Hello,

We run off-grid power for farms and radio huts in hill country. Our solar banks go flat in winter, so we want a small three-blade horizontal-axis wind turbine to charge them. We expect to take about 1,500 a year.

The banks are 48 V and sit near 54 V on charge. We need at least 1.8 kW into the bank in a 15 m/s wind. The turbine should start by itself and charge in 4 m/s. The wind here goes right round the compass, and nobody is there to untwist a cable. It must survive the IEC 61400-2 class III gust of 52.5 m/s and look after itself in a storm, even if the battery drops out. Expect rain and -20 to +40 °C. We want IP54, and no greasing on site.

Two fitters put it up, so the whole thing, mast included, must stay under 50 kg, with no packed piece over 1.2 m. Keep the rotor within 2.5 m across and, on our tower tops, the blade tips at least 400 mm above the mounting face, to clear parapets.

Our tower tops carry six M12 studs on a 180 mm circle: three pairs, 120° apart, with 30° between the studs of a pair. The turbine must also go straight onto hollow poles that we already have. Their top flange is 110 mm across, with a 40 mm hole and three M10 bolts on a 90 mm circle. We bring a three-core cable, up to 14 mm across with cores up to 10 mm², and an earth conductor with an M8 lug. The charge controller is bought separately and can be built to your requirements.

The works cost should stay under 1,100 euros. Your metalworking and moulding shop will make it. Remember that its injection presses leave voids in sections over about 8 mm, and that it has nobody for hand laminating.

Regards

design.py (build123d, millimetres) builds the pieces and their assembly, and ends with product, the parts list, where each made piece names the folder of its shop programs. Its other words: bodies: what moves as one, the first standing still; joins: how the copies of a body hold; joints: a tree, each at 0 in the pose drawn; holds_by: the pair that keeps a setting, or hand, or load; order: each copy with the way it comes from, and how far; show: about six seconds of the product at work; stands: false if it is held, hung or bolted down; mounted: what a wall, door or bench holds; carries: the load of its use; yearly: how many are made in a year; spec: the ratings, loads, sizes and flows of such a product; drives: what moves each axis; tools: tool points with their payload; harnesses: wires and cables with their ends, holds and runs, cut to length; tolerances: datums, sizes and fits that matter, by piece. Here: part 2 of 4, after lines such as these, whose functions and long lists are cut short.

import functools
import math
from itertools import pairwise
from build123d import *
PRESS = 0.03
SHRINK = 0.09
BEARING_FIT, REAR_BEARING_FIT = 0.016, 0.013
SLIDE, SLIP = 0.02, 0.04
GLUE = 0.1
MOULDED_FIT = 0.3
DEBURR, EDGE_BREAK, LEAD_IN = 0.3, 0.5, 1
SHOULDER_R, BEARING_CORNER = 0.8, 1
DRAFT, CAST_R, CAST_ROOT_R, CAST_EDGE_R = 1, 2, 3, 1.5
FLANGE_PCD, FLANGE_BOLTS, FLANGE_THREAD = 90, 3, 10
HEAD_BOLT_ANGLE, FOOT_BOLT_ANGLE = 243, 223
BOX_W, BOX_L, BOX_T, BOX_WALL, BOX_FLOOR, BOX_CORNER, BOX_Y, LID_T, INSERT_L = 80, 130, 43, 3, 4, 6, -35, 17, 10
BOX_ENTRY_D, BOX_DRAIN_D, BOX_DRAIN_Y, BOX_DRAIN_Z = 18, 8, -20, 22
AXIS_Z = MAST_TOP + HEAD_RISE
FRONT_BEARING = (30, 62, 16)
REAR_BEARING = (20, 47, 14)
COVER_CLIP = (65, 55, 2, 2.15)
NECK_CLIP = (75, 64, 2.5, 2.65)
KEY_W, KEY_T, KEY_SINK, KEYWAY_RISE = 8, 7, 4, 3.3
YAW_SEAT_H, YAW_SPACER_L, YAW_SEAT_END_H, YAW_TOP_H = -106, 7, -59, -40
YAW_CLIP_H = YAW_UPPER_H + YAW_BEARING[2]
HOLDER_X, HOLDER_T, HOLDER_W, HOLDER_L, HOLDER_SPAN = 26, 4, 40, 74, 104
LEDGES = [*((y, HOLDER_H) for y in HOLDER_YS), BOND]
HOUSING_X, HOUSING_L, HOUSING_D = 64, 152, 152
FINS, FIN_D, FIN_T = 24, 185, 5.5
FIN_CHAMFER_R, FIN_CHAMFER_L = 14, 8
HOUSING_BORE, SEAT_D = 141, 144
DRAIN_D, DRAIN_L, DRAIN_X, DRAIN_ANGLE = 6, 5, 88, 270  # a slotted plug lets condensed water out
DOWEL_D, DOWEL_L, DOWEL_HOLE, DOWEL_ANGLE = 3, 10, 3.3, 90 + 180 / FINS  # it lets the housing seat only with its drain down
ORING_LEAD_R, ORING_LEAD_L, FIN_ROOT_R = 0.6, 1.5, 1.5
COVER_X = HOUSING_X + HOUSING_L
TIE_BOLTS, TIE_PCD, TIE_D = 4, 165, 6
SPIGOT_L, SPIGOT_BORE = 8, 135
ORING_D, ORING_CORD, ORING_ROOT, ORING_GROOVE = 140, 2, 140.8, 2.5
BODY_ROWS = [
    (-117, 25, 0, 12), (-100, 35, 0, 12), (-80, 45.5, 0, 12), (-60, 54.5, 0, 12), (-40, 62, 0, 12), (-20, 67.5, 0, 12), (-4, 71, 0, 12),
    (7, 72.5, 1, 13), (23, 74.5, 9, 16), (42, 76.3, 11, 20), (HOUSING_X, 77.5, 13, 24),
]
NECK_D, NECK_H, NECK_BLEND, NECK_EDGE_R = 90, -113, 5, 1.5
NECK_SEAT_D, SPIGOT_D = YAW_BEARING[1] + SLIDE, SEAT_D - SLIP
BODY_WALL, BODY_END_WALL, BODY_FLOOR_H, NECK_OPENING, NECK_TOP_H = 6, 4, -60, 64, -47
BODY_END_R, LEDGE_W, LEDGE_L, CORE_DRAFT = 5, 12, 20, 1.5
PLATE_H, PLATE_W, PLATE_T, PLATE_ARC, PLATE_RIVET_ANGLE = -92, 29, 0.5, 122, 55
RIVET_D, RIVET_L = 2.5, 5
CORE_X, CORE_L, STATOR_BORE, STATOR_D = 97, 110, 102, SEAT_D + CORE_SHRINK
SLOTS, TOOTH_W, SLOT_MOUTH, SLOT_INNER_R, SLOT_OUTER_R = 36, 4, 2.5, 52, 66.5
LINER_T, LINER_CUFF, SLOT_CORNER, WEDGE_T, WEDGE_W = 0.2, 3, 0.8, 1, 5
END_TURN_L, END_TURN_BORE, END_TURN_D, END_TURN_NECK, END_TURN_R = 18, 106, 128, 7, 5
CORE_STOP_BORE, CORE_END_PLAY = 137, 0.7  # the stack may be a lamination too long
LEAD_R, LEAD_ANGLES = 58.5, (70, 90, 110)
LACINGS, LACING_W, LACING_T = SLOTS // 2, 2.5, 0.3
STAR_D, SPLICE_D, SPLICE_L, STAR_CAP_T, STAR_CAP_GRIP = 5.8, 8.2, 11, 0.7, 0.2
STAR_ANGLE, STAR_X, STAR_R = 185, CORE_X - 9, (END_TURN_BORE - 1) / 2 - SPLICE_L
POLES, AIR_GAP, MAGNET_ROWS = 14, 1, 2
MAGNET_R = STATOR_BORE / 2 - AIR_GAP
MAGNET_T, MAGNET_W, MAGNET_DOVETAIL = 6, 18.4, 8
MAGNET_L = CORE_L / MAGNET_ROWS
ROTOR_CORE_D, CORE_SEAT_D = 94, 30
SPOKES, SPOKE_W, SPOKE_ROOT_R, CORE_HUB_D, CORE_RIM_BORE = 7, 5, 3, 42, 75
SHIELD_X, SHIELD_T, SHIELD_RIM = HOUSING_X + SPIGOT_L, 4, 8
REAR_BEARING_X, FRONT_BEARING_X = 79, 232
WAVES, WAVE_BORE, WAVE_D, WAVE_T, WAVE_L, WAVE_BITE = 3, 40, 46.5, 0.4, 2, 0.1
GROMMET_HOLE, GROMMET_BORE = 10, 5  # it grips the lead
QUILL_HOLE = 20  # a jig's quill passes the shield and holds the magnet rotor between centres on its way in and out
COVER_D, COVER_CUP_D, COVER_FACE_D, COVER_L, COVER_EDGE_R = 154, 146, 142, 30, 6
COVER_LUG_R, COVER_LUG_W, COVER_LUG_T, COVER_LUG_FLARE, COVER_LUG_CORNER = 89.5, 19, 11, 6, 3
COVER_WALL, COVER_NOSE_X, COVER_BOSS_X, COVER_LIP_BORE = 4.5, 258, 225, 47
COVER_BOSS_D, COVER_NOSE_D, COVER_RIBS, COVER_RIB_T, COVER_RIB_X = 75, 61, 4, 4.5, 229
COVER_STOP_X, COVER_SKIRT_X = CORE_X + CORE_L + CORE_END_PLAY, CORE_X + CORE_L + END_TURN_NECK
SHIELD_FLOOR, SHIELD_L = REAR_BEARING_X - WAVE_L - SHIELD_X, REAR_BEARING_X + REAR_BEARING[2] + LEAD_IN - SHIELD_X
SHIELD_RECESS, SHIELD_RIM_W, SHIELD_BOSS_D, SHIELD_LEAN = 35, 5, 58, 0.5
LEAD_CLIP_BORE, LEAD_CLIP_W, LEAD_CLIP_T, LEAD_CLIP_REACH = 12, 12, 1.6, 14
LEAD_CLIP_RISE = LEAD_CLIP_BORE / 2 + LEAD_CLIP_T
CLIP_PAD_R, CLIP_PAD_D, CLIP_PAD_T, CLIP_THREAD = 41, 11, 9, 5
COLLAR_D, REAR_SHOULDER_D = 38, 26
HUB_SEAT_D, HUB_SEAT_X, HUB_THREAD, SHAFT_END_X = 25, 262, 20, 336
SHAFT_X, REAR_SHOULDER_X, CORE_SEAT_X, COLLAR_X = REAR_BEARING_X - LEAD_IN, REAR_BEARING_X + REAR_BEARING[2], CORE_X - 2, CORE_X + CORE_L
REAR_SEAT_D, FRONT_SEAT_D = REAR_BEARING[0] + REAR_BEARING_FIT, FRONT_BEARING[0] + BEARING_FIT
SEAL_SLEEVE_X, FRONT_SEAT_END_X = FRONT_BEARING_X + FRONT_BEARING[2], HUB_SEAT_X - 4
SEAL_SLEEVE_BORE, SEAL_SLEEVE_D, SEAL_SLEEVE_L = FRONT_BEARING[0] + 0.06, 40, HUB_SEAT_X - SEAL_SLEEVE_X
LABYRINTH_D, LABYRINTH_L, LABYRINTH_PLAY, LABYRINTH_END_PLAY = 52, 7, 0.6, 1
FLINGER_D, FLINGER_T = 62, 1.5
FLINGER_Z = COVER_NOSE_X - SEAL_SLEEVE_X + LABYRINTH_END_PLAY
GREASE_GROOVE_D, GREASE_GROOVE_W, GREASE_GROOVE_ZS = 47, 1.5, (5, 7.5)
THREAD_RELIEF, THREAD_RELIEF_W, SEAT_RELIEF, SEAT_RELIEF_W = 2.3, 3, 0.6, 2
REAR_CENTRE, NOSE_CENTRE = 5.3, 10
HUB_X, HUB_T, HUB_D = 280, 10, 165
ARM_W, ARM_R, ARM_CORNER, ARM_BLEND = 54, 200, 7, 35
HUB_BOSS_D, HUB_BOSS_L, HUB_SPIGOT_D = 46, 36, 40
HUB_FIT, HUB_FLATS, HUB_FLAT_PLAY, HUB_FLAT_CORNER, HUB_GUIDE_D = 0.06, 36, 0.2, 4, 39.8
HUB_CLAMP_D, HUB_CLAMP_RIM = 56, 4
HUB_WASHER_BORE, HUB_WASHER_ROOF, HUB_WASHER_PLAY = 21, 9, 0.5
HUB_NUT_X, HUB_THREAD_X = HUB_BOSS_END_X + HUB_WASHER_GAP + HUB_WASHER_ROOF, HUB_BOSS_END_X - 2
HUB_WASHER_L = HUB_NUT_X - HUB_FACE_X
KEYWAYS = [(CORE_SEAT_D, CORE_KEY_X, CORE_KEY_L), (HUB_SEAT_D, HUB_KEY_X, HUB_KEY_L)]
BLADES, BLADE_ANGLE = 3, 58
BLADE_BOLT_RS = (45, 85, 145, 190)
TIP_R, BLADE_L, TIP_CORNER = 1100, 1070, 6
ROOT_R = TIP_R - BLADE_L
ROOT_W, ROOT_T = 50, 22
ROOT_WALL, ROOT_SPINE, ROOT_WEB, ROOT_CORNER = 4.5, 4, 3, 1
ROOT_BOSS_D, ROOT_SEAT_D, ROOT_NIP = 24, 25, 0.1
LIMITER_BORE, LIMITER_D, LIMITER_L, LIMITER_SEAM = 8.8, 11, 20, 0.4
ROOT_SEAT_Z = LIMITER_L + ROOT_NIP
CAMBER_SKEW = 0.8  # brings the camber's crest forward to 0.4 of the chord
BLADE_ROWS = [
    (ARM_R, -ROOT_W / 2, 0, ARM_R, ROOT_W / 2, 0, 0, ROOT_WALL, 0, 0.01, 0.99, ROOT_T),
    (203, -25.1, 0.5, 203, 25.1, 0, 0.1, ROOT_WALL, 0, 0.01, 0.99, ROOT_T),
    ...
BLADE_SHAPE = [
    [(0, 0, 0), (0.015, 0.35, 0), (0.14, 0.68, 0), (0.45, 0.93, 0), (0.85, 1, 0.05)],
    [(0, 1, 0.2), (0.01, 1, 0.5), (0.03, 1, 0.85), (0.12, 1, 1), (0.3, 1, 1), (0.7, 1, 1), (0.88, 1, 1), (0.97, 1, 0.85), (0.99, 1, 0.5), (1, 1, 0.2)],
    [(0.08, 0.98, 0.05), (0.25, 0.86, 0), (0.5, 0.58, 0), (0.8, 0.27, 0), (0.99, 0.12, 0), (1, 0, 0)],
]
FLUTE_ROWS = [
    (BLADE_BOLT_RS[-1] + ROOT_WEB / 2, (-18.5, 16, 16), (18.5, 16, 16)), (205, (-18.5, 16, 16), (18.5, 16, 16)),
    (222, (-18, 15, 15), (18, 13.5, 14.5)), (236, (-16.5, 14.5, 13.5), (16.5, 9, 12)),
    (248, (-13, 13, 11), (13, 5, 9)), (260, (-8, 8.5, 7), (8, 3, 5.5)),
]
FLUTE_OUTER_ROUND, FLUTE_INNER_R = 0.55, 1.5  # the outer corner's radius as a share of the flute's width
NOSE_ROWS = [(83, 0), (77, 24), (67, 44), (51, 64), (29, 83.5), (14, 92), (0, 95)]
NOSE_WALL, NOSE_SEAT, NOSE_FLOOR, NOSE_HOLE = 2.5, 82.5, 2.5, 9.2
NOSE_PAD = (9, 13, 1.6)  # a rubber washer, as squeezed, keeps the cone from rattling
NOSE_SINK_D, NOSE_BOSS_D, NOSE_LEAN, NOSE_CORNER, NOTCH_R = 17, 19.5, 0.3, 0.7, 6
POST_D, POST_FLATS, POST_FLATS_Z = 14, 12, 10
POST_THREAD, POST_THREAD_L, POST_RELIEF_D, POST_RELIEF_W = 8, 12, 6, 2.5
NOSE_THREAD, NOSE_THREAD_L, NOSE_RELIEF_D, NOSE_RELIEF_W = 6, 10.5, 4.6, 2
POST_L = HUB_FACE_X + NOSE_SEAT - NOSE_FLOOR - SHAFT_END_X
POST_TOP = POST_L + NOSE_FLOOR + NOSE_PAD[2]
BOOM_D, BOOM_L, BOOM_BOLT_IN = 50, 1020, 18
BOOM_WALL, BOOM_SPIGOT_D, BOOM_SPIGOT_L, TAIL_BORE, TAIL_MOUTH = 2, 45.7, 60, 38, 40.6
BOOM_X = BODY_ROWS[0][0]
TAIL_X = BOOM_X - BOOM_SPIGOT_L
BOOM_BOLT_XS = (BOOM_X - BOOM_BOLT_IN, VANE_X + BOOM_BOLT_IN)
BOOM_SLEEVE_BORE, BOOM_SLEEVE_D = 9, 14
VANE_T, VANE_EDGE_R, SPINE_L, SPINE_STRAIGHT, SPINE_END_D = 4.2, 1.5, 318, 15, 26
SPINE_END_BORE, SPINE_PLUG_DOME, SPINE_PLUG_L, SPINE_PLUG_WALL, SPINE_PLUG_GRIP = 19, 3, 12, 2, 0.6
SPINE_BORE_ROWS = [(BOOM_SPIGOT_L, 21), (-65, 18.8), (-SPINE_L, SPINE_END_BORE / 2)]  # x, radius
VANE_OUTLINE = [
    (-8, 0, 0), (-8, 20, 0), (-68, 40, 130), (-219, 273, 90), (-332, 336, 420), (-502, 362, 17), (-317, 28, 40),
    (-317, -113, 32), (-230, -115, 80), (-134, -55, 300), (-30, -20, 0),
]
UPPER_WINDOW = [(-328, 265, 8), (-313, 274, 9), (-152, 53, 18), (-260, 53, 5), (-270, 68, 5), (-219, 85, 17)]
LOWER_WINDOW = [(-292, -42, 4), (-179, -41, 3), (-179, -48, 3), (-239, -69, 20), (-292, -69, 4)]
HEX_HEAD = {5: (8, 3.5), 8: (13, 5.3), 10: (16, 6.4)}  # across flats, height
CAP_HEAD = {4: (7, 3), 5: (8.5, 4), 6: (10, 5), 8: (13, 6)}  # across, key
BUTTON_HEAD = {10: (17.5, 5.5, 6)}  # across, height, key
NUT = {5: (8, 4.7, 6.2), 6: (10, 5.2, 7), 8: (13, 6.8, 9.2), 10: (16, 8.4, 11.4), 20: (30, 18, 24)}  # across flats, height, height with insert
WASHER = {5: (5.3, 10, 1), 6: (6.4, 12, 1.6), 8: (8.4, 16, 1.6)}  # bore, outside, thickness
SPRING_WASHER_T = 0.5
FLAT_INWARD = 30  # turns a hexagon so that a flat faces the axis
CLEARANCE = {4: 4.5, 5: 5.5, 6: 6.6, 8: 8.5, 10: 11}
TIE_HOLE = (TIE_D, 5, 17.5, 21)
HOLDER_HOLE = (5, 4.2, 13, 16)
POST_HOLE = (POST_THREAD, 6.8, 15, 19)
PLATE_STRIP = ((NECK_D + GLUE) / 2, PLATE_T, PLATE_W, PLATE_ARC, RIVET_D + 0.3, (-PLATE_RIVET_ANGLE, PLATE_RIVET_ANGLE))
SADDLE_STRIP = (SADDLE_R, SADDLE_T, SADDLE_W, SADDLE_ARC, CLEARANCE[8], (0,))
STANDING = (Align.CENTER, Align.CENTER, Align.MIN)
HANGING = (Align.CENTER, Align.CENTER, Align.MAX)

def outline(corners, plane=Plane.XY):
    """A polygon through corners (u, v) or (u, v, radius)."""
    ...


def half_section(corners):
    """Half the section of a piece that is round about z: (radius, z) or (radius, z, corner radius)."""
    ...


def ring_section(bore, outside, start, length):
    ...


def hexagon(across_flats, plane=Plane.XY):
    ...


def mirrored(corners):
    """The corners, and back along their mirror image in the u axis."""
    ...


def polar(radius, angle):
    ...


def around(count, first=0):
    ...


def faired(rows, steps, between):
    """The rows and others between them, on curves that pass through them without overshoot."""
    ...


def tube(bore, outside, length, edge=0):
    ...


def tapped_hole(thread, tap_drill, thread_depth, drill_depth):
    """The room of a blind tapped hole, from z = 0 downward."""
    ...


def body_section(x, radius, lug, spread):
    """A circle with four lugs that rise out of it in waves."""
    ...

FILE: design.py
def body_room():
    """The cored inside, which draws out toward the generator."""
    wall = [(x + 2, radius - BODY_WALL) for x, radius, *_ in BODY_ROWS[1:6]] + [(5, SPIGOT_BORE / 2 - 1.8)]
    with BuildPart() as room:
        with BuildSketch() as profile:
            with BuildLine():
                curve = Spline((BOOM_X + BODY_END_WALL, BOOM_D / 2 - 4.5), *wall)
                Polyline(curve @ 1, (SHIELD_X, SPIGOT_BORE / 2), (SHIELD_X, 0), (BOOM_X + BODY_END_WALL, 0), curve @ 0)
            make_face()
            fillet(profile.vertices().sort_by_distance(curve @ 0)[0], BODY_END_R)
        revolve(axis=Axis.X)
        # Floor over the yaw bearings
        floor = [(-NECK_D / 2, BODY_FLOOR_H + 1.2), (NECK_D / 2, BODY_FLOOR_H - 1.2, 3), (NECK_D / 2 + 3, -NECK_D), (-NECK_D / 2, -NECK_D)]
        extrude(outline(floor, Plane.XZ), NECK_D, both=True, mode=Mode.SUBTRACT)
        fillet(room.edges(Select.NEW).sort_by(Axis.Z)[0], CAST_R)
        # Ledges for the wiper holder and the earth screw
        with BuildSketch(Plane.ZY.offset(-HOLDER_X)), Locations(*[(h, y + math.copysign(LEDGE_L / 2, y)) for y, h in LEDGES]):
            SlotCenterToCenter(LEDGE_L, LEDGE_W, rotation=90)
        extrude(amount=HOLDER_X - BOOM_X, taper=-CORE_DRAFT, mode=Mode.SUBTRACT)
        fillet(room.edges(Select.NEW), CAST_R)
    return room.part


@functools.cache
def body_outside():
    with BuildPart() as body:
        steps = [b[0] - a[0] for a, b in pairwise(BODY_ROWS)]
        loft([body_section(*row) for row in faired(BODY_ROWS, steps, 2)])
        revolve(outline([(0, NECK_H), (NECK_D / 2, NECK_H, NECK_EDGE_R), (NECK_D / 2, -40), (0, -40)], Plane.XZ))
        seam = body.edges(Select.NEW).filter_by(GeomType.BSPLINE)
        fillet(seam, NECK_BLEND)
    return body.part


def tail_room():
    """The core of the boom's spigot."""
    with BuildPart() as room:
        revolve(outline([(TAIL_X, 0), (TAIL_X, TAIL_MOUTH / 2), (BOOM_X, TAIL_BORE / 2, CAST_R), (BOOM_X, 0)]), Axis.X)
    return room.part


def make_body():
    """Its origin is where the rotor's axis crosses the mast's."""
    boom, spigot = BOOM_SPIGOT_D / 2, SPIGOT_D / 2
    with BuildPart() as body:
        add(body_outside())
        revolve(outline([(BOOM_X, 0), (BOOM_X, boom), (TAIL_X + 2, boom), (TAIL_X, boom - LEAD_IN), (TAIL_X, 0)]), Axis.X)
        revolve(outline([(HOUSING_X, 0), (HOUSING_X, spigot), (SHIELD_X - EDGE_BREAK, spigot), (SHIELD_X, spigot - EDGE_BREAK), (SHIELD_X, 0)]), Axis.X)
        add(body_room(), mode=Mode.SUBTRACT)
        add(tail_room(), mode=Mode.SUBTRACT)
        with Locations((BOOM_BOLT_XS[0], 0)):
            Cylinder((BOOM_SLEEVE_D + GLUE) / 2, BOOM_D, mode=Mode.SUBTRACT)
        # Seat for two 6207 bearings, DIN 472 groove
        seat = NECK_SEAT_D / 2
        revolve(half_section([
            (0, NECK_H), (seat + LEAD_IN, NECK_H), (seat, NECK_H + LEAD_IN), (seat, YAW_CLIP_H),
            (NECK_OPENING / 2, YAW_CLIP_H), (NECK_OPENING / 2, NECK_TOP_H), (0, NECK_TOP_H),
        ]), mode=Mode.SUBTRACT)
        revolve(ring_section(NECK_OPENING, NECK_CLIP[0], YAW_SEAT_H - NECK_CLIP[3], NECK_CLIP[3]), mode=Mode.SUBTRACT)
        with Locations(Plane.YZ.offset(HOUSING_X + (SPIGOT_L - ORING_GROOVE) / 2)):
            add(tube(ORING_ROOT, SEAT_D + 2, ORING_GROOVE), mode=Mode.SUBTRACT)
        tie_hole, holder_hole = tapped_hole(*TIE_HOLE), tapped_hole(*HOLDER_HOLE)
        with Locations(Plane.YZ.offset(HOUSING_X)), PolarLocations(TIE_PCD / 2, TIE_BOLTS):
            add(tie_hole, mode=Mode.SUBTRACT)
        with Locations(Plane.YZ.offset(HOLDER_X)), Locations(*LEDGES):
            add(holder_hole, mode=Mode.SUBTRACT)
        with Locations(Plane.YZ.offset(HOUSING_X)), Locations(polar(HOUSING_D / 2, DOWEL_ANGLE)):
            Hole(DOWEL_D / 2, DOWEL_L / 2)
        with Locations(*rivet_places(0)):
            Cylinder(RIVET_D / 2, RIVET_L + 1, align=HANGING, mode=Mode.SUBTRACT)
    return body.part


def rivet_places(axis_z):
    return [facing_out((NECK_D + GLUE) / 2 + PLATE_T, 270 + side * PLATE_RIVET_ANGLE, axis_z + PLATE_H) for side in (-1, 1)]


def rolled_strip(radius, thickness, width, arc, hole, hole_angles):
    """A strip rolled about z, its middle toward +x."""
    with BuildPart() as strip:
        with BuildSketch(Plane.XZ.rotated((0, 0, -arc / 2))), Locations((radius + thickness / 2, 0)):
            Rectangle(thickness, width)
        revolve(axis=Axis.Z, revolution_arc=arc)
        with Locations(*[facing_out(radius, angle, 0) for angle in hole_angles]):
            Cylinder(hole / 2, 6 * thickness, mode=Mode.SUBTRACT)
    return strip.part


def make_rating_plate():
    return rolled_strip(*PLATE_STRIP)


# Generator


def make_housing():
    seat, mouth, tip = SEAT_D / 2, SEAT_D / 2 + ORING_LEAD_R, FIN_D / 2
    shield, stator = SPIGOT_L + SHIELD_RIM, CORE_X - HOUSING_X
    with BuildPart() as housing:
        extrude(housing_section(), HOUSING_L)
        # Turned seats for the rear shield and the stator, with lead-ins for the O-rings
        revolve(half_section([(0, 0), (mouth, 0), (seat, ORING_LEAD_L), (seat, shield), (0, shield)]), mode=Mode.SUBTRACT)
        revolve(half_section([(0, stator), (seat, stator), (seat, HOUSING_L - ORING_LEAD_L), (mouth, HOUSING_L), (0, HOUSING_L)]), mode=Mode.SUBTRACT)
        revolve(ring_section(HOUSING_BORE, SEAT_D + SEAT_RELIEF, stator, SEAT_RELIEF_W), mode=Mode.SUBTRACT)
        for end, inward in ((0, 1), (HOUSING_L, -1)):
            corner = [(tip - FIN_CHAMFER_R, end), (tip + FIN_CHAMFER_R, end), (tip + FIN_CHAMFER_R, end + 2 * inward * FIN_CHAMFER_L)]
            revolve(half_section(corner), mode=Mode.SUBTRACT)
        with Locations(facing_out(HOUSING_D / 2, DRAIN_ANGLE, DRAIN_X - HOUSING_X)):
            Hole(DRAIN_D / 2, HOUSING_D - HOUSING_BORE)
        with Locations(polar(HOUSING_D / 2, DOWEL_ANGLE)):
            Hole(DOWEL_HOLE / 2, DOWEL_L / 2 + LEAD_IN)
    return housing.part


def housing_section():
    with BuildSketch() as section:
        Circle(HOUSING_D / 2)
        with PolarLocations(HOUSING_D / 2, FINS, 180 / FINS):
            SlotOverall(FIN_D - HOUSING_D, FIN_T)
        fillet([v for v in section.vertices() if abs(math.hypot(v.X, v.Y) - HOUSING_D / 2) < 0.01 and abs(v.Y) > 0.01], FIN_ROOT_R)
        Circle(HOUSING_BORE / 2, mode=Mode.SUBTRACT)
    return section.sketch


def make_front_cover():
    """z = 0 is the face that bears on the housing."""
    spigot, rim, seat = SPIGOT_D / 2, COVER_D / 2, (FRONT_BEARING[1] - BEARING_FIT) / 2
    stop, relief, mouth, bearing, nose = (x - COVER_X for x in (COVER_STOP_X, COVER_SKIRT_X, COVER_BOSS_X, FRONT_BEARING_X, COVER_NOSE_X))
    lip, seal, snout, skirt, land = COVER_LIP_BORE / 2, LABYRINTH_D / 2, COVER_NOSE_D / 2, SPIGOT_BORE / 2, CORE_STOP_BORE / 2
    shoulder, boss, cup, ceiling = bearing + FRONT_BEARING[2], COVER_BOSS_D / 2, COVER_CUP_D / 2, COVER_L - COVER_WALL
    lug = outline(mirrored([(rim - COVER_LUG_FLARE, COVER_LUG_W / 2 + COVER_LUG_FLARE), (COVER_LUG_R, COVER_LUG_W / 2, COVER_LUG_CORNER)]))
    with BuildPart() as cover:
        with BuildSketch():
            Circle(rim)
            with PolarLocations(0, TIE_BOLTS):
                add(lug)
        extrude(amount=COVER_LUG_T, taper=2 * DRAFT)
        Hole(cup - 3)
        revolve(half_section([
            # Spigot, which also stops the stator
            (skirt, relief), (land, relief + skirt - land), (land, stop), (spigot - EDGE_BREAK, stop), (spigot, stop + LEAD_IN), (spigot, 0),
            # Outside
            (cup + 3, 0), (cup + 3, COVER_LUG_T), (cup, COVER_LUG_T, CAST_R), (COVER_FACE_D / 2, COVER_L, COVER_EDGE_R), (boss, COVER_L + 1, CAST_R),
            (boss - 0.5, shoulder + COVER_WALL, CAST_ROOT_R), (snout + 0.3, shoulder + COVER_WALL, CAST_R), (snout, nose),
            # Steps of the labyrinth, and the seat of the 6206 bearing
            (seal + DEBURR, nose), (seal, nose - LEAD_IN), (seal, nose - LABYRINTH_L), (lip, nose - LABYRINTH_L),
            (lip, shoulder), (seat, shoulder), (seat, mouth + LEAD_IN), (seat + LEAD_IN, mouth),
            # Inside
            (boss - 1, mouth, CAST_EDGE_R), (boss, ceiling + 1, CAST_ROOT_R), (skirt - 1.2, ceiling, CAST_ROOT_R),
        ]))
        # Ribs from the bearing's boss toward the lugs
        root, crest, edge = COVER_RIB_T / 2, COVER_RIB_T / 2 - 0.7, COVER_RIB_X - COVER_X
        rib = [(-root, ceiling + CAST_R), (root, ceiling + CAST_R), (crest, edge, 1.2), (-crest, edge, 1.2)]
        for angle in around(COVER_RIBS):
            extrude(outline(rib, Plane.YZ.rotated((0, 0, angle)).offset(boss - 3)), cup - boss - 1)
            fillet(cover.edges(Select.NEW), CAST_R)
        revolve(ring_section(ORING_ROOT, SEAT_D + 2, -(SPIGOT_L + ORING_GROOVE) / 2, ORING_GROOVE), mode=Mode.SUBTRACT)
        revolve(ring_section(COVER_CLIP[1], COVER_CLIP[0], bearing - COVER_CLIP[3], COVER_CLIP[3]), mode=Mode.SUBTRACT)
        with PolarLocations(TIE_PCD / 2, TIE_BOLTS):
            Hole(CLEARANCE[6] / 2)
    return cover.part


def make_rear_shield():
    rim, seat, boss = (SEAT_D + SHRINK) / 2, (REAR_BEARING[1] + SLIDE) / 2, SHIELD_BOSS_D / 2
    land = rim - SHIELD_RIM_W
    with BuildPart() as shield:
        revolve(half_section([
            (0, 0), (rim, 0), (rim, SHIELD_RIM - LEAD_IN), (rim - DEBURR, SHIELD_RIM), (land, SHIELD_RIM), (land - SHIELD_LEAN, SHIELD_T, CAST_R),
            (boss + 2 * SHIELD_LEAN, SHIELD_T, CAST_ROOT_R), (boss, SHIELD_L, CAST_EDGE_R), (seat + LEAD_IN, SHIELD_L), (seat, SHIELD_L - LEAD_IN),
            (seat, SHIELD_FLOOR), (SHIELD_RECESS / 2 + 1, SHIELD_FLOOR), (SHIELD_RECESS / 2, SHIELD_T), (0, SHIELD_T),
        ]))
        with BuildSketch(Plane.XY.offset(SHIELD_T)), Locations((CLIP_PAD_R, 0)):
            Circle(CLIP_PAD_D / 2)
        extrude(amount=CLIP_PAD_T - SHIELD_T, taper=3 * DRAFT)
        fillet(shield.edges(Select.LAST).sort_by(Axis.Z)[0], CAST_EDGE_R)
        with Locations((CLIP_PAD_R, 0)):
            Hole(CLIP_THREAD / 2)
        Hole(QUILL_HOLE / 2)
        with Locations(*[polar(LEAD_R, angle) for angle in LEAD_ANGLES]):
            Hole(GROMMET_HOLE / 2)
    return shield.part


def slot_side(radius, inset):
    """A point on the flank of the slot that lies along +x, between teeth of even width."""
    half_pitch = math.pi / SLOTS
    return radius, radius * math.tan(half_pitch) - (TOOTH_W / 2 + inset) / math.cos(half_pitch)


def slot_section(start, inset=0):
    return outline(mirrored([slot_side(start, inset), (*slot_side(SLOT_OUTER_R - inset, inset), SLOT_CORNER - inset)]))


def stator_stack(outside):
    slot = slot_section(SLOT_INNER_R)
    with BuildPart() as core:
        with BuildSketch():
            Circle(outside / 2)
            Circle(STATOR_BORE / 2, mode=Mode.SUBTRACT)
            with PolarLocations(0, SLOTS):
                add(slot, mode=Mode.SUBTRACT)
            with PolarLocations(SLOT_INNER_R, SLOTS):
                Rectangle(4, SLOT_MOUTH, mode=Mode.SUBTRACT)
        extrude(amount=CORE_L)
    return core.part


def make_stator_core():
    return stator_stack(STATOR_D)


def make_slot_liner():
    length = CORE_L + 2 * LINER_CUFF
    with BuildPart() as liner:
        extrude(slot_section(SLOT_INNER_R + WEDGE_T), length)
        extrude(slot_section(SLOT_INNER_R, LINER_T), length, mode=Mode.SUBTRACT)
    return liner.part


def make_slot_wedge():
    with BuildPart() as wedge:
        Box(WEDGE_T, WEDGE_W, CORE_L, align=(Align.MIN, Align.CENTER, Align.MIN))
    return wedge.part


def end_turn_section():
    """z = 0 is the core's end."""
    inner, outer = END_TURN_BORE / 2, END_TURN_D / 2
    return half_section([
        (inner, LINER_CUFF), (SLOT_OUTER_R, LINER_CUFF), (outer, END_TURN_NECK), (outer, END_TURN_L, END_TURN_R), (inner, END_TURN_L, END_TURN_R),
    ])


def make_winding():
    """The room that the three phases fill: 18 conductors a slot, each five 0.75 mm strands, coils over three slots, two paths, star"""
    bar = slot_section(SLOT_INNER_R + WEDGE_T, LINER_T)
    with BuildPart() as winding:
        revolve(Pos(0, 0, CORE_L) * end_turn_section())
        mirror(about=Plane.XY.offset(CORE_L / 2))
        with BuildSketch(Plane.XY.offset(-LINER_CUFF)), PolarLocations(0, SLOTS):
            add(bar)
        extrude(amount=CORE_L + 2 * LINER_CUFF)
        # The phases' ends, twisted together for the star point
        with BuildSketch(Plane.YZ.rotated((0, 0, STAR_ANGLE)).offset(STAR_R)), Locations((0, STAR_X - CORE_X)):
            Circle(STAR_D / 2)
        extrude(amount=LEAD_R - STAR_R)
    return winding.part


def make_lacing():
    """A turn of tape round the end turns, over a tooth."""
    bundle = Plane.XZ.to_local_coords(end_turn_section().face())
    with BuildPart() as lacing:
        with BuildSketch(Plane.XZ):
            add(bundle)
            offset(amount=LACING_T)
            add(bundle, mode=Mode.SUBTRACT)
        extrude(amount=LACING_W / 2, both=True)
    return lacing.part


def make_star_cap():
    bore, outside = (SPLICE_D - STAR_CAP_GRIP) / 2, SPLICE_D / 2 + STAR_CAP_T
    with BuildPart() as cap:
        revolve(half_section([(0, -STAR_CAP_T), (outside, -STAR_CAP_T, STAR_CAP_T), (outside, SPLICE_L), (bore, SPLICE_L), (bore, 0), (0, 0)]))
    return cap.part


def magnet_section(play=0):
    """A flat base, dovetailed flanks and a round back."""
    base, half = MAGNET_R - MAGNET_T, MAGNET_W / 2 + play
    flanks = outline(mirrored([(base, half), (MAGNET_R + 1, half - (MAGNET_T + 1) * math.tan(math.radians(MAGNET_DOVETAIL)))]))
    with BuildSketch() as section:
        Circle(MAGNET_R)
        add(flanks, mode=Mode.INTERSECT)
    return section.sketch


def make_magnet():
    with BuildPart() as magnet:
        extrude(magnet_section(), MAGNET_L)
    return magnet.part


def keyed_bore(bore, stock=0):
    with BuildSketch() as section:
        Circle(bore / 2 - stock)
        Rectangle(bore / 2 + KEYWAY_RISE, KEY_W, align=(Align.MIN, Align.CENTER))
    return section.sketch


def rotor_stack(stock):
    groove, bore = magnet_section(GLUE / 2), keyed_bore(CORE_SEAT_D, stock)
    with BuildSketch() as windows:
        Circle(CORE_RIM_BORE / 2)
        Circle(CORE_HUB_D / 2, mode=Mode.SUBTRACT)
        with PolarLocations(CORE_RIM_BORE / 2, SPOKES):
            Rectangle(CORE_RIM_BORE, SPOKE_W, mode=Mode.SUBTRACT)
        fillet(windows.vertices(), SPOKE_ROOT_R)
    with BuildPart() as core:
        with BuildSketch():
            Circle(ROTOR_CORE_D / 2)
            add([bore, windows.sketch], mode=Mode.SUBTRACT)
            with PolarLocations(0, POLES):
                add(groove, mode=Mode.SUBTRACT)
        extrude(amount=CORE_L)
    return core.part


def make_rotor_core():
    return rotor_stack(stock=0)

def make_shaft():
    """Its z runs from the mast's axis."""
    rear, shoulder, core, collar = REAR_SEAT_D / 2, REAR_SHOULDER_D / 2, (CORE_SEAT_D + PRESS) / 2, COLLAR_D / 2
    front, hub, nose = FRONT_SEAT_D / 2, (HUB_SEAT_D - SLIDE) / 2, HUB_THREAD / 2
    with BuildPart() as shaft:
        revolve(half_section([
            (0, SHAFT_X), (rear - LEAD_IN, SHAFT_X), (rear, SHAFT_X + LEAD_IN), (rear, REAR_SHOULDER_X),
            (shoulder, REAR_SHOULDER_X), (shoulder, CORE_SEAT_X), (core - EDGE_BREAK, CORE_SEAT_X), (core, CORE_X), (core, COLLAR_X),
            (collar - DEBURR, COLLAR_X), (collar, COLLAR_X + DEBURR), (collar, FRONT_BEARING_X - DEBURR), (collar - DEBURR, FRONT_BEARING_X),
            (front, FRONT_BEARING_X), (front, FRONT_SEAT_END_X - LEAD_IN), (front - DEBURR, FRONT_SEAT_END_X),
            (hub, HUB_SEAT_X - DEBURR), (hub, HUB_THREAD_X - LEAD_IN), (hub - LEAD_IN, HUB_THREAD_X),
            (nose, HUB_THREAD_X), (nose, SHAFT_END_X - LEAD_IN), (nose - LEAD_IN, SHAFT_END_X), (0, SHAFT_END_X),
        ]))
        for root, start, width in shaft_grooves().values():
            revolve(ring_section(root, COLLAR_D, start, width), mode=Mode.SUBTRACT)
        for seat, middle, length in KEYWAYS:
            with BuildSketch(Plane.YZ.offset(seat / 2 - KEY_SINK)), Locations((0, middle)):
                SlotOverall(length, KEY_W, rotation=90)
            extrude(amount=KEY_T, mode=Mode.SUBTRACT)
        post_hole = tapped_hole(*POST_HOLE)
        with Locations((0, 0, SHAFT_END_X)):
            add(post_hole, mode=Mode.SUBTRACT)
        for mouth, end, inward in ((REAR_CENTRE, SHAFT_X, 1), (NOSE_CENTRE, SHAFT_END_X, -1)):
            revolve(half_section([(0, end), (mouth / 2, end), (0, end + inward * mouth / 2 / math.tan(math.radians(30)))]), mode=Mode.SUBTRACT)
    return shaft.part


def shaft_grooves():
    """Root diameter, start and width of each."""
    return {
        "rear bearing relief": (REAR_BEARING[0] - SEAT_RELIEF, REAR_SHOULDER_X - SEAT_RELIEF_W, SEAT_RELIEF_W),
        "core seat relief": (CORE_SEAT_D - SEAT_RELIEF, COLLAR_X - SEAT_RELIEF_W, SEAT_RELIEF_W),
        "front bearing relief": (FRONT_BEARING[0] - SEAT_RELIEF, FRONT_BEARING_X, SEAT_RELIEF_W),
        "hub thread relief": (HUB_THREAD - THREAD_RELIEF, HUB_THREAD_X, THREAD_RELIEF_W),
    }


def make_seal_sleeve():
    """z = 0 bears on the bearing's inner ring."""
    bore, heel, flinger = SEAL_SLEEVE_BORE / 2, SEAL_SLEEVE_D / 2, FLINGER_D / 2
    lip, land = ((d - LABYRINTH_PLAY) / 2 for d in (COVER_LIP_BORE, LABYRINTH_D))
    step, front = FLINGER_Z - LABYRINTH_L, FLINGER_Z + FLINGER_T
    with BuildPart() as sleeve:
        revolve(half_section([
            (bore + DEBURR, 0), (heel, 0), (heel, LABYRINTH_END_PLAY), (lip, LABYRINTH_END_PLAY), (lip, step), (land, step), (land, FLINGER_Z),
            (flinger, FLINGER_Z), (flinger, front), (HUB_BOSS_D / 2, SEAL_SLEEVE_L),
            (bore + DEBURR, SEAL_SLEEVE_L), (bore, SEAL_SLEEVE_L - DEBURR), (bore, DEBURR),
        ]))
        for z in GREASE_GROOVE_ZS:
            revolve(ring_section(GREASE_GROOVE_D, LABYRINTH_D, z, GREASE_GROOVE_W), mode=Mode.SUBTRACT)
    return sleeve.part


# Wind rotor


def make_hub_plate():
    with BuildPart() as plate:
        with BuildSketch() as star:
            Circle(HUB_D / 2)
            with PolarLocations(ARM_R / 2, BLADES):
                Rectangle(ARM_R, ARM_W)
            fillet([v for v in star.vertices() if math.hypot(v.X, v.Y) < HUB_D / 2 + 1], ARM_BLEND)
            fillet([v for v in star.vertices() if math.hypot(v.X, v.Y) > ARM_R], ARM_CORNER)
        extrude(amount=HUB_T)
        with BuildSketch() as eye:
            Circle(HUB_SPIGOT_D / 2)
            Rectangle(HUB_D, HUB_FLATS + HUB_FLAT_PLAY, mode=Mode.INTERSECT)
            fillet([v for v in eye.vertices() if abs(v.Y) > 1], HUB_FLAT_CORNER)
        extrude(amount=HUB_T, mode=Mode.SUBTRACT)
        for radius in BLADE_BOLT_RS:
            with PolarLocations(radius, BLADES):
                Hole(CLEARANCE[8] / 2)
    return plate.part


def make_hub_boss():
    bore, boss, clamp, spigot, guide = HUB_SEAT_D / 2, HUB_BOSS_D / 2, HUB_CLAMP_D / 2, (HUB_SPIGOT_D + HUB_FIT) / 2, HUB_GUIDE_D / 2
    shoulder, length = HUB_X - HUB_SEAT_X, HUB_BOSS_L
    with BuildPart() as hub:
        revolve(half_section([
            (bore, SHOULDER_R), (bore + SHOULDER_R, 0), (boss - LEAD_IN, 0), (boss, LEAD_IN),
            (clamp, shoulder - HUB_CLAMP_RIM), (clamp, shoulder - DEBURR), (clamp - DEBURR, shoulder), (spigot, shoulder),
            # Beyond the plate's seat, the spigot guides the plate on
            (spigot, shoulder + HUB_T), (guide, shoulder + HUB_T + LEAD_IN),
            (guide, length - EDGE_BREAK), (guide - EDGE_BREAK, length), (bore + EDGE_BREAK, length), (bore, length - EDGE_BREAK),
        ]))
        revolve(ring_section(HUB_SPIGOT_D - SEAT_RELIEF, HUB_CLAMP_D, shoulder, LEAD_IN), mode=Mode.SUBTRACT)
        with Locations((0, 0, shoulder)), GridLocations(0, HUB_FLATS + HUB_SPIGOT_D, 1, 2):
            Box(HUB_SPIGOT_D, HUB_SPIGOT_D, length, align=STANDING, mode=Mode.SUBTRACT)
        extrude(keyed_bore(HUB_SEAT_D), length, mode=Mode.SUBTRACT)
    return hub.part


def make_hub_washer():
    """Its rim bears on the plate at z = 0; the cup stands clear of the boss's end."""
    bore, cup, rim, crown = HUB_WASHER_BORE / 2, (HUB_GUIDE_D + HUB_WASHER_PLAY) / 2, HUB_CLAMP_D / 2, HUB_BOSS_D / 2
    roof = HUB_WASHER_L - HUB_WASHER_ROOF
    with BuildPart() as washer:
        revolve(half_section([
            (cup + DEBURR, 0), (rim - DEBURR, 0), (rim, DEBURR), (rim, roof), (crown, HUB_WASHER_L),
            (bore, HUB_WASHER_L), (bore, roof), (cup, roof, SHOULDER_R), (cup, DEBURR),
        ]))
    return washer.part


def blade_curves(row):
    """The upwind and the downwind side of one section, each from the leading to the trailing edge."""
    lead, trail = Vector(row[:3]), Vector(row[3:6])
    camber, thickness, behind, full_from, full_to, top = row[6:]
    front, back = [], []
    for (start, end), stretch in zip(pairwise((0, full_from, full_to, 1)), BLADE_SHAPE):
        for along, thick, high in stretch:
            u = start + along * (end - start)
            middle = lead + (trail - lead) * u - (0, 0, 4 * camber * u * (1 - u) * (1 + CAMBER_SKEW * (0.5 - u)))
            face = middle + (0, 0, (1 - behind) * thick * thickness)
            front.append(face + (0, 0, high * max(top - face.Z, 0)))
            back.append(middle - (0, 0, behind * thick * thickness))
    last = len(front) - 3
    return [Edge.make_bspline(side, [0, 0, 0, *range(last + 1), last, last, last], 3) for side in (front, back)]


def blade_rows():
    steps = [max(math.dist(a[:3], b[:3]), math.dist(a[3:6], b[3:6])) for a, b in pairwise(BLADE_ROWS)]
    return faired(BLADE_ROWS, steps, 2)


def tip_rows():
    """Sections that round the tip's corners."""
    x, lead_y, lead_z, _, trail_y, trail_z, camber, thickness, *others = BLADE_ROWS[-1]
    rows = []
    for angle in (0, 25, 50, 75):
        across, along = polar(TIP_CORNER, angle)
        end, inset = x + along / math.sin(math.radians(75)), TIP_CORNER - across
        rows.append((end, lead_y + inset, lead_z, end, trail_y - inset, trail_z, camber, thickness - inset / 3, *others))
    return rows


def root_pockets():
    """They core the root out from behind, between a spine and a boss and cross web at each bolt."""
    start, end = ROOT_R + ROOT_SPINE, BLADE_BOLT_RS[-1]
    with BuildPart() as pockets:
        with BuildSketch() as plan:
            with Locations(((start + end) / 2, 0)):
                Rectangle(end - start, (ROOT_W - 1) / 2 - ROOT_WALL, align=(Align.CENTER, Align.MIN))
                Rectangle(end, ROOT_SPINE, mode=Mode.SUBTRACT)
            with Locations(*[(radius, 0) for radius in BLADE_BOLT_RS]):
                Rectangle(ROOT_WEB, ROOT_W, mode=Mode.SUBTRACT)
                Circle(ROOT_BOSS_D / 2, mode=Mode.SUBTRACT)
            fillet(plan.vertices(), ROOT_CORNER + 0.5)
        extrude(amount=ROOT_T - ROOT_WALL, taper=DRAFT)
        fillet(pockets.edges().group_by(Axis.Z)[-1], ROOT_CORNER)
        mirror(about=Plane.XZ)
    return pockets.part


def flute_section(x, outer, outer_floor, inner_floor):
    side, below, lean = math.copysign(1, outer), -8, 0.3
    inner = side * ROOT_SPINE / 2
    hollow = FLUTE_OUTER_ROUND * abs(outer - inner)
    corners = [(inner - side * lean, below), (outer + 3 * side * lean, below), (outer, outer_floor, hollow), (inner, inner_floor, FLUTE_INNER_R)]
    return outline(corners, Plane(Pos(x, 0, 0) * Plane.YZ.rotated((0, 2 * DRAFT, 0)).location))


def neck_flutes():
    """They run out into the aerofoil, on both sides of the spine."""
    with BuildPart() as flutes:
        for k in range(2):
            loft([flute_section(x, *sides[k]) for x, *sides in FLUTE_ROWS])
        with BuildSketch(), Locations((BLADE_BOLT_RS[-1], 0)):
            Circle(ROOT_BOSS_D / 2)
        extrude(amount=ROOT_T, taper=-DRAFT, mode=Mode.SUBTRACT)
    return flutes.part


@functools.cache
def blade_outside():
    front, _ = blade_curves(BLADE_ROWS[0])
    root = Face(Wire([front, Edge.make_line(front @ 1, front @ 0)]))
    with BuildPart() as blade:
        loft([Face(Wire(blade_curves(row))) for row in blade_rows()])
        loft([Face(Wire(blade_curves(row))) for row in tip_rows()])
        extrude(root, ARM_R - ROOT_R, dir=(-1, 0, 0))
    return blade.part


def root_draft():
    with BuildPart() as wedge:
        extrude(outline([(ROOT_R - 1, 0), (ROOT_R, 0), (ROOT_R + 1, 2 * ROOT_T), (ROOT_R - 1, 2 * ROOT_T)], Plane.XZ), ROOT_W, both=True)
    return wedge.part


def make_blade():
    with BuildPart() as blade:
        add(blade_outside())
        for room in (root_draft(), root_pockets(), neck_flutes()):
            add(room, mode=Mode.SUBTRACT)
        with Locations(*[(radius, 0, ROOT_SEAT_Z) for radius in BLADE_BOLT_RS]):
            Cylinder(ROOT_SEAT_D / 2, ROOT_WALL, align=STANDING, mode=Mode.SUBTRACT)
            Hole(LIMITER_D / 2)
    return blade.part


def nose_section(inset):
    """Half the section of the solid cone, smaller by inset."""
    radius, height = NOSE_ROWS[0][0], NOSE_ROWS[-1][1]
    with BuildSketch(Plane.XZ) as section:
        with BuildLine():
            curve = Spline(*[(r * (1 - inset / radius), z * (1 - inset / height)) for r, z in NOSE_ROWS], tangents=[(-0.22, 1), (-1, 0)])
            Polyline(curve @ 1, (0, 0), curve @ 0)
        make_face()
    return section.sketch


def nose_outside():
    height, sink = NOSE_ROWS[-1][1], NOSE_SINK_D / 2
    with BuildPart() as nose:
        revolve(nose_section(0))
        # Sunk seat for the centre nut
        revolve(half_section([(0, NOSE_SEAT), (sink - NOSE_LEAN, NOSE_SEAT, NOSE_CORNER), (sink, height + 1), (0, height + 1)]), mode=Mode.SUBTRACT)
    return nose.part


def nose_room():
    height, floor, boss = NOSE_ROWS[-1][1], NOSE_SEAT - NOSE_FLOOR, NOSE_BOSS_D / 2
    with BuildPart() as room:
        revolve(nose_section(NOSE_WALL))
        revolve(half_section([(0, floor), (boss, floor, NOSE_CORNER + NOSE_WALL), (boss + NOSE_LEAN, height), (0, height)]), mode=Mode.SUBTRACT)
        fillet(room.edges().sort_by(Axis.Z)[-1], NOSE_CORNER)
    return room.part


def nose_notches():
    """Room for the blades' roots."""
    half, top = ROOT_W / 2 + MOULDED_FIT, ROOT_T + 2 * MOULDED_FIT
    notch = [(-half, -1), (half, -1), (half - 2 * NOSE_LEAN, top, NOTCH_R), (2 * NOSE_LEAN - half, top, NOTCH_R)]
    with BuildPart() as notches:
        for angle in around(BLADES):
            extrude(outline(notch, Plane.YZ.rotated((0, 0, angle))), HUB_D)
    return notches.part


def make_nose_cone():
    with BuildPart() as nose:
        add(nose_outside())
        add(nose_room(), mode=Mode.SUBTRACT)
        add(nose_notches(), mode=Mode.SUBTRACT)
        Hole(NOSE_HOLE / 2)
    return nose.part


def make_nose_post():
    """M8 into the shaft, with thread-locking compound; its tip passes through the nose, so that the locknut draws up on metal."""
    radius, stud, tip, top = POST_D / 2, POST_THREAD / 2, NOSE_PAD[0] / 2, POST_TOP
    nose, end = NOSE_THREAD / 2, top + NOSE_THREAD_L
    with BuildPart() as post:
        revolve(half_section([
            (0, -POST_THREAD_L), (stud - LEAD_IN, -POST_THREAD_L), (stud, LEAD_IN - POST_THREAD_L), (stud, 0), (radius - EDGE_BREAK, 0),
            (radius, EDGE_BREAK), (radius, POST_L - EDGE_BREAK), (radius - EDGE_BREAK, POST_L), (tip, POST_L), (tip, top),
            (nose, top), (nose, end - LEAD_IN), (nose - LEAD_IN, end), (0, end),
        ]))
        revolve(ring_section(POST_RELIEF_D, POST_D, -POST_RELIEF_W, POST_RELIEF_W), mode=Mode.SUBTRACT)
        revolve(ring_section(NOSE_RELIEF_D, POST_D, top, NOSE_RELIEF_W), mode=Mode.SUBTRACT)
        with Locations((0, 0, POST_FLATS_Z)), GridLocations(POST_FLATS + POST_D, 0, 2, 1):
            Box(POST_D, POST_D, POST_FLATS, mode=Mode.SUBTRACT)
    return post.part


# Tail


def make_boom():
    with BuildPart() as boom:
        revolve(ring_section(BOOM_D - 2 * BOOM_WALL, BOOM_D, 0, BOOM_L))
        with BuildSketch(Plane.XZ), Locations((0, BOOM_BOLT_IN), (0, BOOM_L - BOOM_BOLT_IN)):
            Circle(CLEARANCE[8] / 2)
        extrude(amount=BOOM_D, both=True, mode=Mode.SUBTRACT)
    return boom.part


def make_boom_sleeve():
    """Its ends are flush with the spigot."""
    with BuildPart() as sleeve:
        revolve(ring_section(BOOM_SLEEVE_BORE, BOOM_SLEEVE_D, -BOOM_D / 2, BOOM_D))
        with BuildSketch(Plane.YZ):
            Circle(BOOM_SPIGOT_D / 2)
        extrude(amount=BOOM_SLEEVE_D, both=True, mode=Mode.INTERSECT)
    return sleeve.part


def make_boom_saddle():
    return rolled_strip(*SADDLE_STRIP)


def vane_bore():
    """The side core of the vane's spine."""
    with BuildPart() as bore:
        revolve(outline([(BOOM_SPIGOT_L, 0), *SPINE_BORE_ROWS, (-SPINE_L, 0)]), Axis.X)
    return bore.part


def vane_outside():
    spigot = BOOM_SPIGOT_D / 2
    with BuildPart() as vane:
        extrude(outline(VANE_OUTLINE, Plane.XZ), VANE_T / 2, both=True)
        for window in (UPPER_WINDOW, LOWER_WINDOW):
            extrude(outline(window, Plane.XZ), VANE_T, both=True, mode=Mode.SUBTRACT)
        fillet(vane.faces().filter_by(Plane.XZ).edges(), VANE_EDGE_R)
        revolve(outline([
            (BOOM_SPIGOT_L, 0), (BOOM_SPIGOT_L, spigot - 0.5), (BOOM_SPIGOT_L - 2, spigot), (0, spigot), (0, BOOM_D / 2),
            (-SPINE_STRAIGHT, BOOM_D / 2), (-SPINE_L, SPINE_END_D / 2), (-SPINE_L, 0),
        ]), Axis.X)
    return vane.part


def make_vane():
    """Its origin is the middle of the boom's end."""
    with BuildPart() as vane:
        add(vane_outside())
        add(vane_bore(), mode=Mode.SUBTRACT)
        with Locations((BOOM_BOLT_IN, 0)):
            Cylinder((BOOM_SLEEVE_D + GLUE) / 2, BOOM_D, mode=Mode.SUBTRACT)
    return vane.part


# Standard parts


def hex_blank(across_flats, height):
    flat, bevel = across_flats / 2, across_flats / 16
    with BuildPart() as blank:
        extrude(hexagon(across_flats), height)
        revolve(half_section([
            (0, 0), (0.98 * flat, 0), (1.18 * flat, bevel), (1.18 * flat, height - bevel), (0.98 * flat, height), (0, height),
        ]), mode=Mode.INTERSECT)
    return blank.part


def shank_section(thread, length):
    return half_section([(0, 0), (thread / 2, 0), (thread / 2, 0.6 - length), (thread / 2 - 0.6, -length), (0, -length)])


def hex_bolt(thread, length):
    with BuildPart() as bolt:
        add(hex_blank(*HEX_HEAD[thread]))
        revolve(shank_section(thread, length))
    return bolt.part


def cap_screw(thread, length):
    head, key = CAP_HEAD[thread]
    with BuildPart() as screw:
        revolve(half_section([(0, 0), (head / 2, 0), (head / 2, thread, thread / 10), (0, thread)]))
        revolve(shank_section(thread, length))
        extrude(hexagon(key, Plane.XY.offset(0.45 * thread)), thread, mode=Mode.SUBTRACT)
    return screw.part


def button_screw(thread, length):
    head, height, key = BUTTON_HEAD[thread]
    with BuildPart() as screw:
        revolve(half_section([(0, 0), (head / 2, 0), (head / 2, 0.15 * height), (0.4 * head, 0.7 * height, thread / 2), (0.22 * head, height), (0, height)]))
        revolve(shank_section(thread, length))
        extrude(hexagon(key, Plane.XY.offset(0.4 * height)), height, mode=Mode.SUBTRACT)
    return screw.part


def headless_screw(thread, length, key=0):
    with BuildPart() as screw:
        revolve(shank_section(thread, length))
        if key:
            extrude(hexagon(key), -key, mode=Mode.SUBTRACT)
    return screw.part


def nut(thread, locking=False, sizes=NUT):
    across_flats, height, whole = sizes[thread]
    with BuildPart() as piece:
        add(hex_blank(across_flats, height))
        if locking:
            revolve(half_section([(0, height), (0.47 * across_flats, height), (0.4 * across_flats, whole), (0, whole)]))
        Hole(thread / 2)
    return piece.part


def bearing_inner(bore, outside, width):
    land = (bore + 0.32 * (outside - bore)) / 2
    with BuildPart() as ring:
        revolve(half_section([(bore / 2, 0, BEARING_CORNER), (land, 0), (land, width), (bore / 2, width, BEARING_CORNER)]))
    return ring.part


def bearing_outer(bore, outside, width):
    """The outer ring, in one with its balls and its sunk seals or shields"""
    seal, race = (bore + 0.32 * (outside - bore)) / 2 + 0.1, (bore + 0.75 * (outside - bore)) / 2
    with BuildPart() as ring:
        revolve(half_section([(race, 0), (outside / 2, 0, BEARING_CORNER), (outside / 2, width, BEARING_CORNER), (race, width)]))
        revolve(ring_section(2 * seal, 2 * race, 0.3, width - 0.6))
    return ring.part


def circlip(groove, edge, thickness, _groove_width):
    with BuildPart() as clip:
        revolve(ring_section(min(groove, edge), max(groove, edge), 0, thickness), revolution_arc=340)
    return clip.part


def make_wave_washer():
    """It preloads the bearings; its crests stand WAVE_BITE into the faces that they press."""
    middle, swing = (WAVE_L - WAVE_T) / 2, (WAVE_L - WAVE_T) / 2 + WAVE_BITE
    rims = [
        Edge.make_spline([(*polar(d / 2, angle), middle + polar(swing, WAVES * angle)[0]) for angle in around(12 * WAVES)], periodic=True)
        for d in (WAVE_BORE, WAVE_D)
    ]
    with BuildPart() as washer:
        add(Solid.extrude(Face.make_surface_from_curves(*rims), (0, 0, WAVE_T)))
    return washer.part


def parallel_key(length):
    """It lies along z, and its underside at x = 0."""
    with BuildPart() as key:
        with BuildSketch(Plane.YZ):
            SlotOverall(length, KEY_W, rotation=90)
        extrude(amount=KEY_T)
    return key.part


def grooved_pin(d, length):
    with BuildPart() as pin:
        Cylinder((d + PRESS) / 2, length, align=STANDING)
        chamfer(pin.edges().filter_by(GeomType.CIRCLE), DEBURR)
    return pin.part


def make_blade_sleeve():
    """Rolled from strip; its open seam lets it spring out against the hole."""
    with BuildPart() as sleeve:
        revolve(ring_section(LIMITER_BORE, LIMITER_D, 0, LIMITER_L))
        with Locations((0, LIMITER_D / 2)):
            Box(LIMITER_SEAM, LIMITER_D, LIMITER_L, align=STANDING, mode=Mode.SUBTRACT)
    return sleeve.part


def make_lead_clip():
    """Its screw stands on the z axis. Band and rubber lining are drawn as one"""
    with BuildPart() as clip:
        with BuildSketch(Plane.XZ), Locations((LEAD_CLIP_REACH, 0)):
            Rectangle(LEAD_CLIP_REACH + LEAD_CLIP_W / 2, LEAD_CLIP_T, align=(Align.MAX, Align.MIN))
            with Locations((0, LEAD_CLIP_RISE)):
                Circle(LEAD_CLIP_RISE)
                Circle(LEAD_CLIP_BORE / 2, mode=Mode.SUBTRACT)
        extrude(amount=LEAD_CLIP_W / 2, both=True)
        Hole(CLEARANCE[CLIP_THREAD] / 2)
    return clip.part


def make_spine_plug():
    """z = 0 bears on the spine's end."""
    rim, stem = SPINE_END_D / 2, (SPINE_END_BORE + SPINE_PLUG_GRIP) / 2
    hollow = stem - SPINE_PLUG_WALL
    with BuildPart() as plug:
        revolve(half_section([
            (0, 0), (hollow, 0), (hollow, -SPINE_PLUG_L), (stem - LEAD_IN, -SPINE_PLUG_L), (stem + DEBURR, 2 * LEAD_IN - SPINE_PLUG_L), (stem, 0),
            (rim, 0), (rim, SPINE_PLUG_DOME / 2, LEAD_IN), (rim / 2, SPINE_PLUG_DOME, SPINE_END_D), (0, SPINE_PLUG_DOME),
        ]))
    return plug.part


def spring_washer(thread):
    """DIN 137, pressed flat."""
    return tube(*WASHER[thread][:2], SPRING_WASHER_T)


def make_cover_seal():
    with BuildPart() as ring:
        Torus((ORING_D + ORING_CORD) / 2, ORING_CORD / 2)
    return ring.part


def make_grommet():
    with BuildPart() as grommet:
        bore, waist = GROMMET_BORE / 2, GROMMET_HOLE / 2
        revolve(half_section([
            (bore, -1.5), (waist + 2, -1.5, 1), (waist + 2, 0), (waist, 0), (waist, SHIELD_T),
            (waist + 0.7, SHIELD_T), (waist - 0.5, SHIELD_T + 2), (bore, SHIELD_T + 2),
        ]))
    return grommet.part


def blind_grommet(hole, wall):
    waist = hole / 2
    with BuildPart() as plug:
        revolve(half_section([
            (0, -1.5), (waist + 2, -1.5, 1), (waist + 2, 0), (waist, 0), (waist, wall),
            (waist + 0.7, wall), (waist - 0.5, wall + 1), (waist - 2, wall + 1), (waist - 2, 0), (0, 0),
        ]))
    return plug.part


def make_box_drain():
    slot_w, slot_l = 0.8, 3.5
    with BuildPart() as drain:
        add(blind_grommet(BOX_DRAIN_D, BOX_WALL))
        with BuildSketch():
            SlotOverall(slot_l, slot_w)
        extrude(amount=-BOX_WALL, mode=Mode.SUBTRACT)
    return drain.part


def make_drain_plug():
    slots, slot_w, slot_l, floor = 3, 0.5, 3.5, 1
    with BuildPart() as plug:
        Cylinder((DRAIN_D + SHRINK) / 2, DRAIN_L, align=HANGING)
        chamfer(plug.edges().sort_by(Axis.Z)[0], DEBURR)
        with Locations((0, 0, -floor)):
            Cylinder(DRAIN_D / 2 - 0.6, DRAIN_L, align=HANGING, mode=Mode.SUBTRACT)
        with GridLocations(0, 2.4 * slot_w, 1, slots):
            Box(slot_l, slot_w, DRAIN_L, mode=Mode.SUBTRACT)
    return plug.part


def make_plate_rivet():
    with BuildPart() as rivet:
        revolve(half_section([(0, 0), (2.5, 0), (2.2, 1.4, 1.4), (0, 1.4)]))
        revolve(shank_section(RIVET_D, RIVET_L))
    return rivet.part


# Places


def on_rotor_axis(x, angle=0, radius=0):
    """A piece's z points upwind and its x outward, at this angle from +y toward +z."""
    return Pos(x, 0, AXIS_Z) * Plane.YZ.location * Rot(0, 0, angle) * Pos(radius, 0, 0)


def on_mast_axis(z, angle=0, radius=0):
    return Pos(0, 0, z) * Rot(0, 0, angle) * Pos(radius, 0, 0)


def on_yaw_axis(height, angle=0):
    return on_mast_axis(AXIS_Z + height, angle)


def facing_out(radius, angle, z):
    """A piece's z points away from the upright axis."""
    return on_mast_axis(z, angle, radius) * Rot(0, 90, 0)


def facing_wind(x, y, height):
    return on_rotor_axis(x) * Pos(y, height, 0)


FLIP, FLAT_IN = Rot(180, 0, 0), Rot(0, 0, FLAT_INWARD)
BLADE_ANGLES = around(BLADES, BLADE_ANGLE)
HEAD_BOLT_ANGLES = around(FLANGE_BOLTS, HEAD_BOLT_ANGLE)
FOOT_BOLT_ANGLES = around(FLANGE_BOLTS, FOOT_BOLT_ANGLE)
TIE_FACE_X = COVER_X + COVER_LUG_T
CORE_ENDS = (on_rotor_axis(CORE_X) * FLIP, on_rotor_axis(CORE_X + CORE_L))
STAR_POINT = on_rotor_axis(STAR_X) * facing_out(STAR_R, STAR_ANGLE, 0)
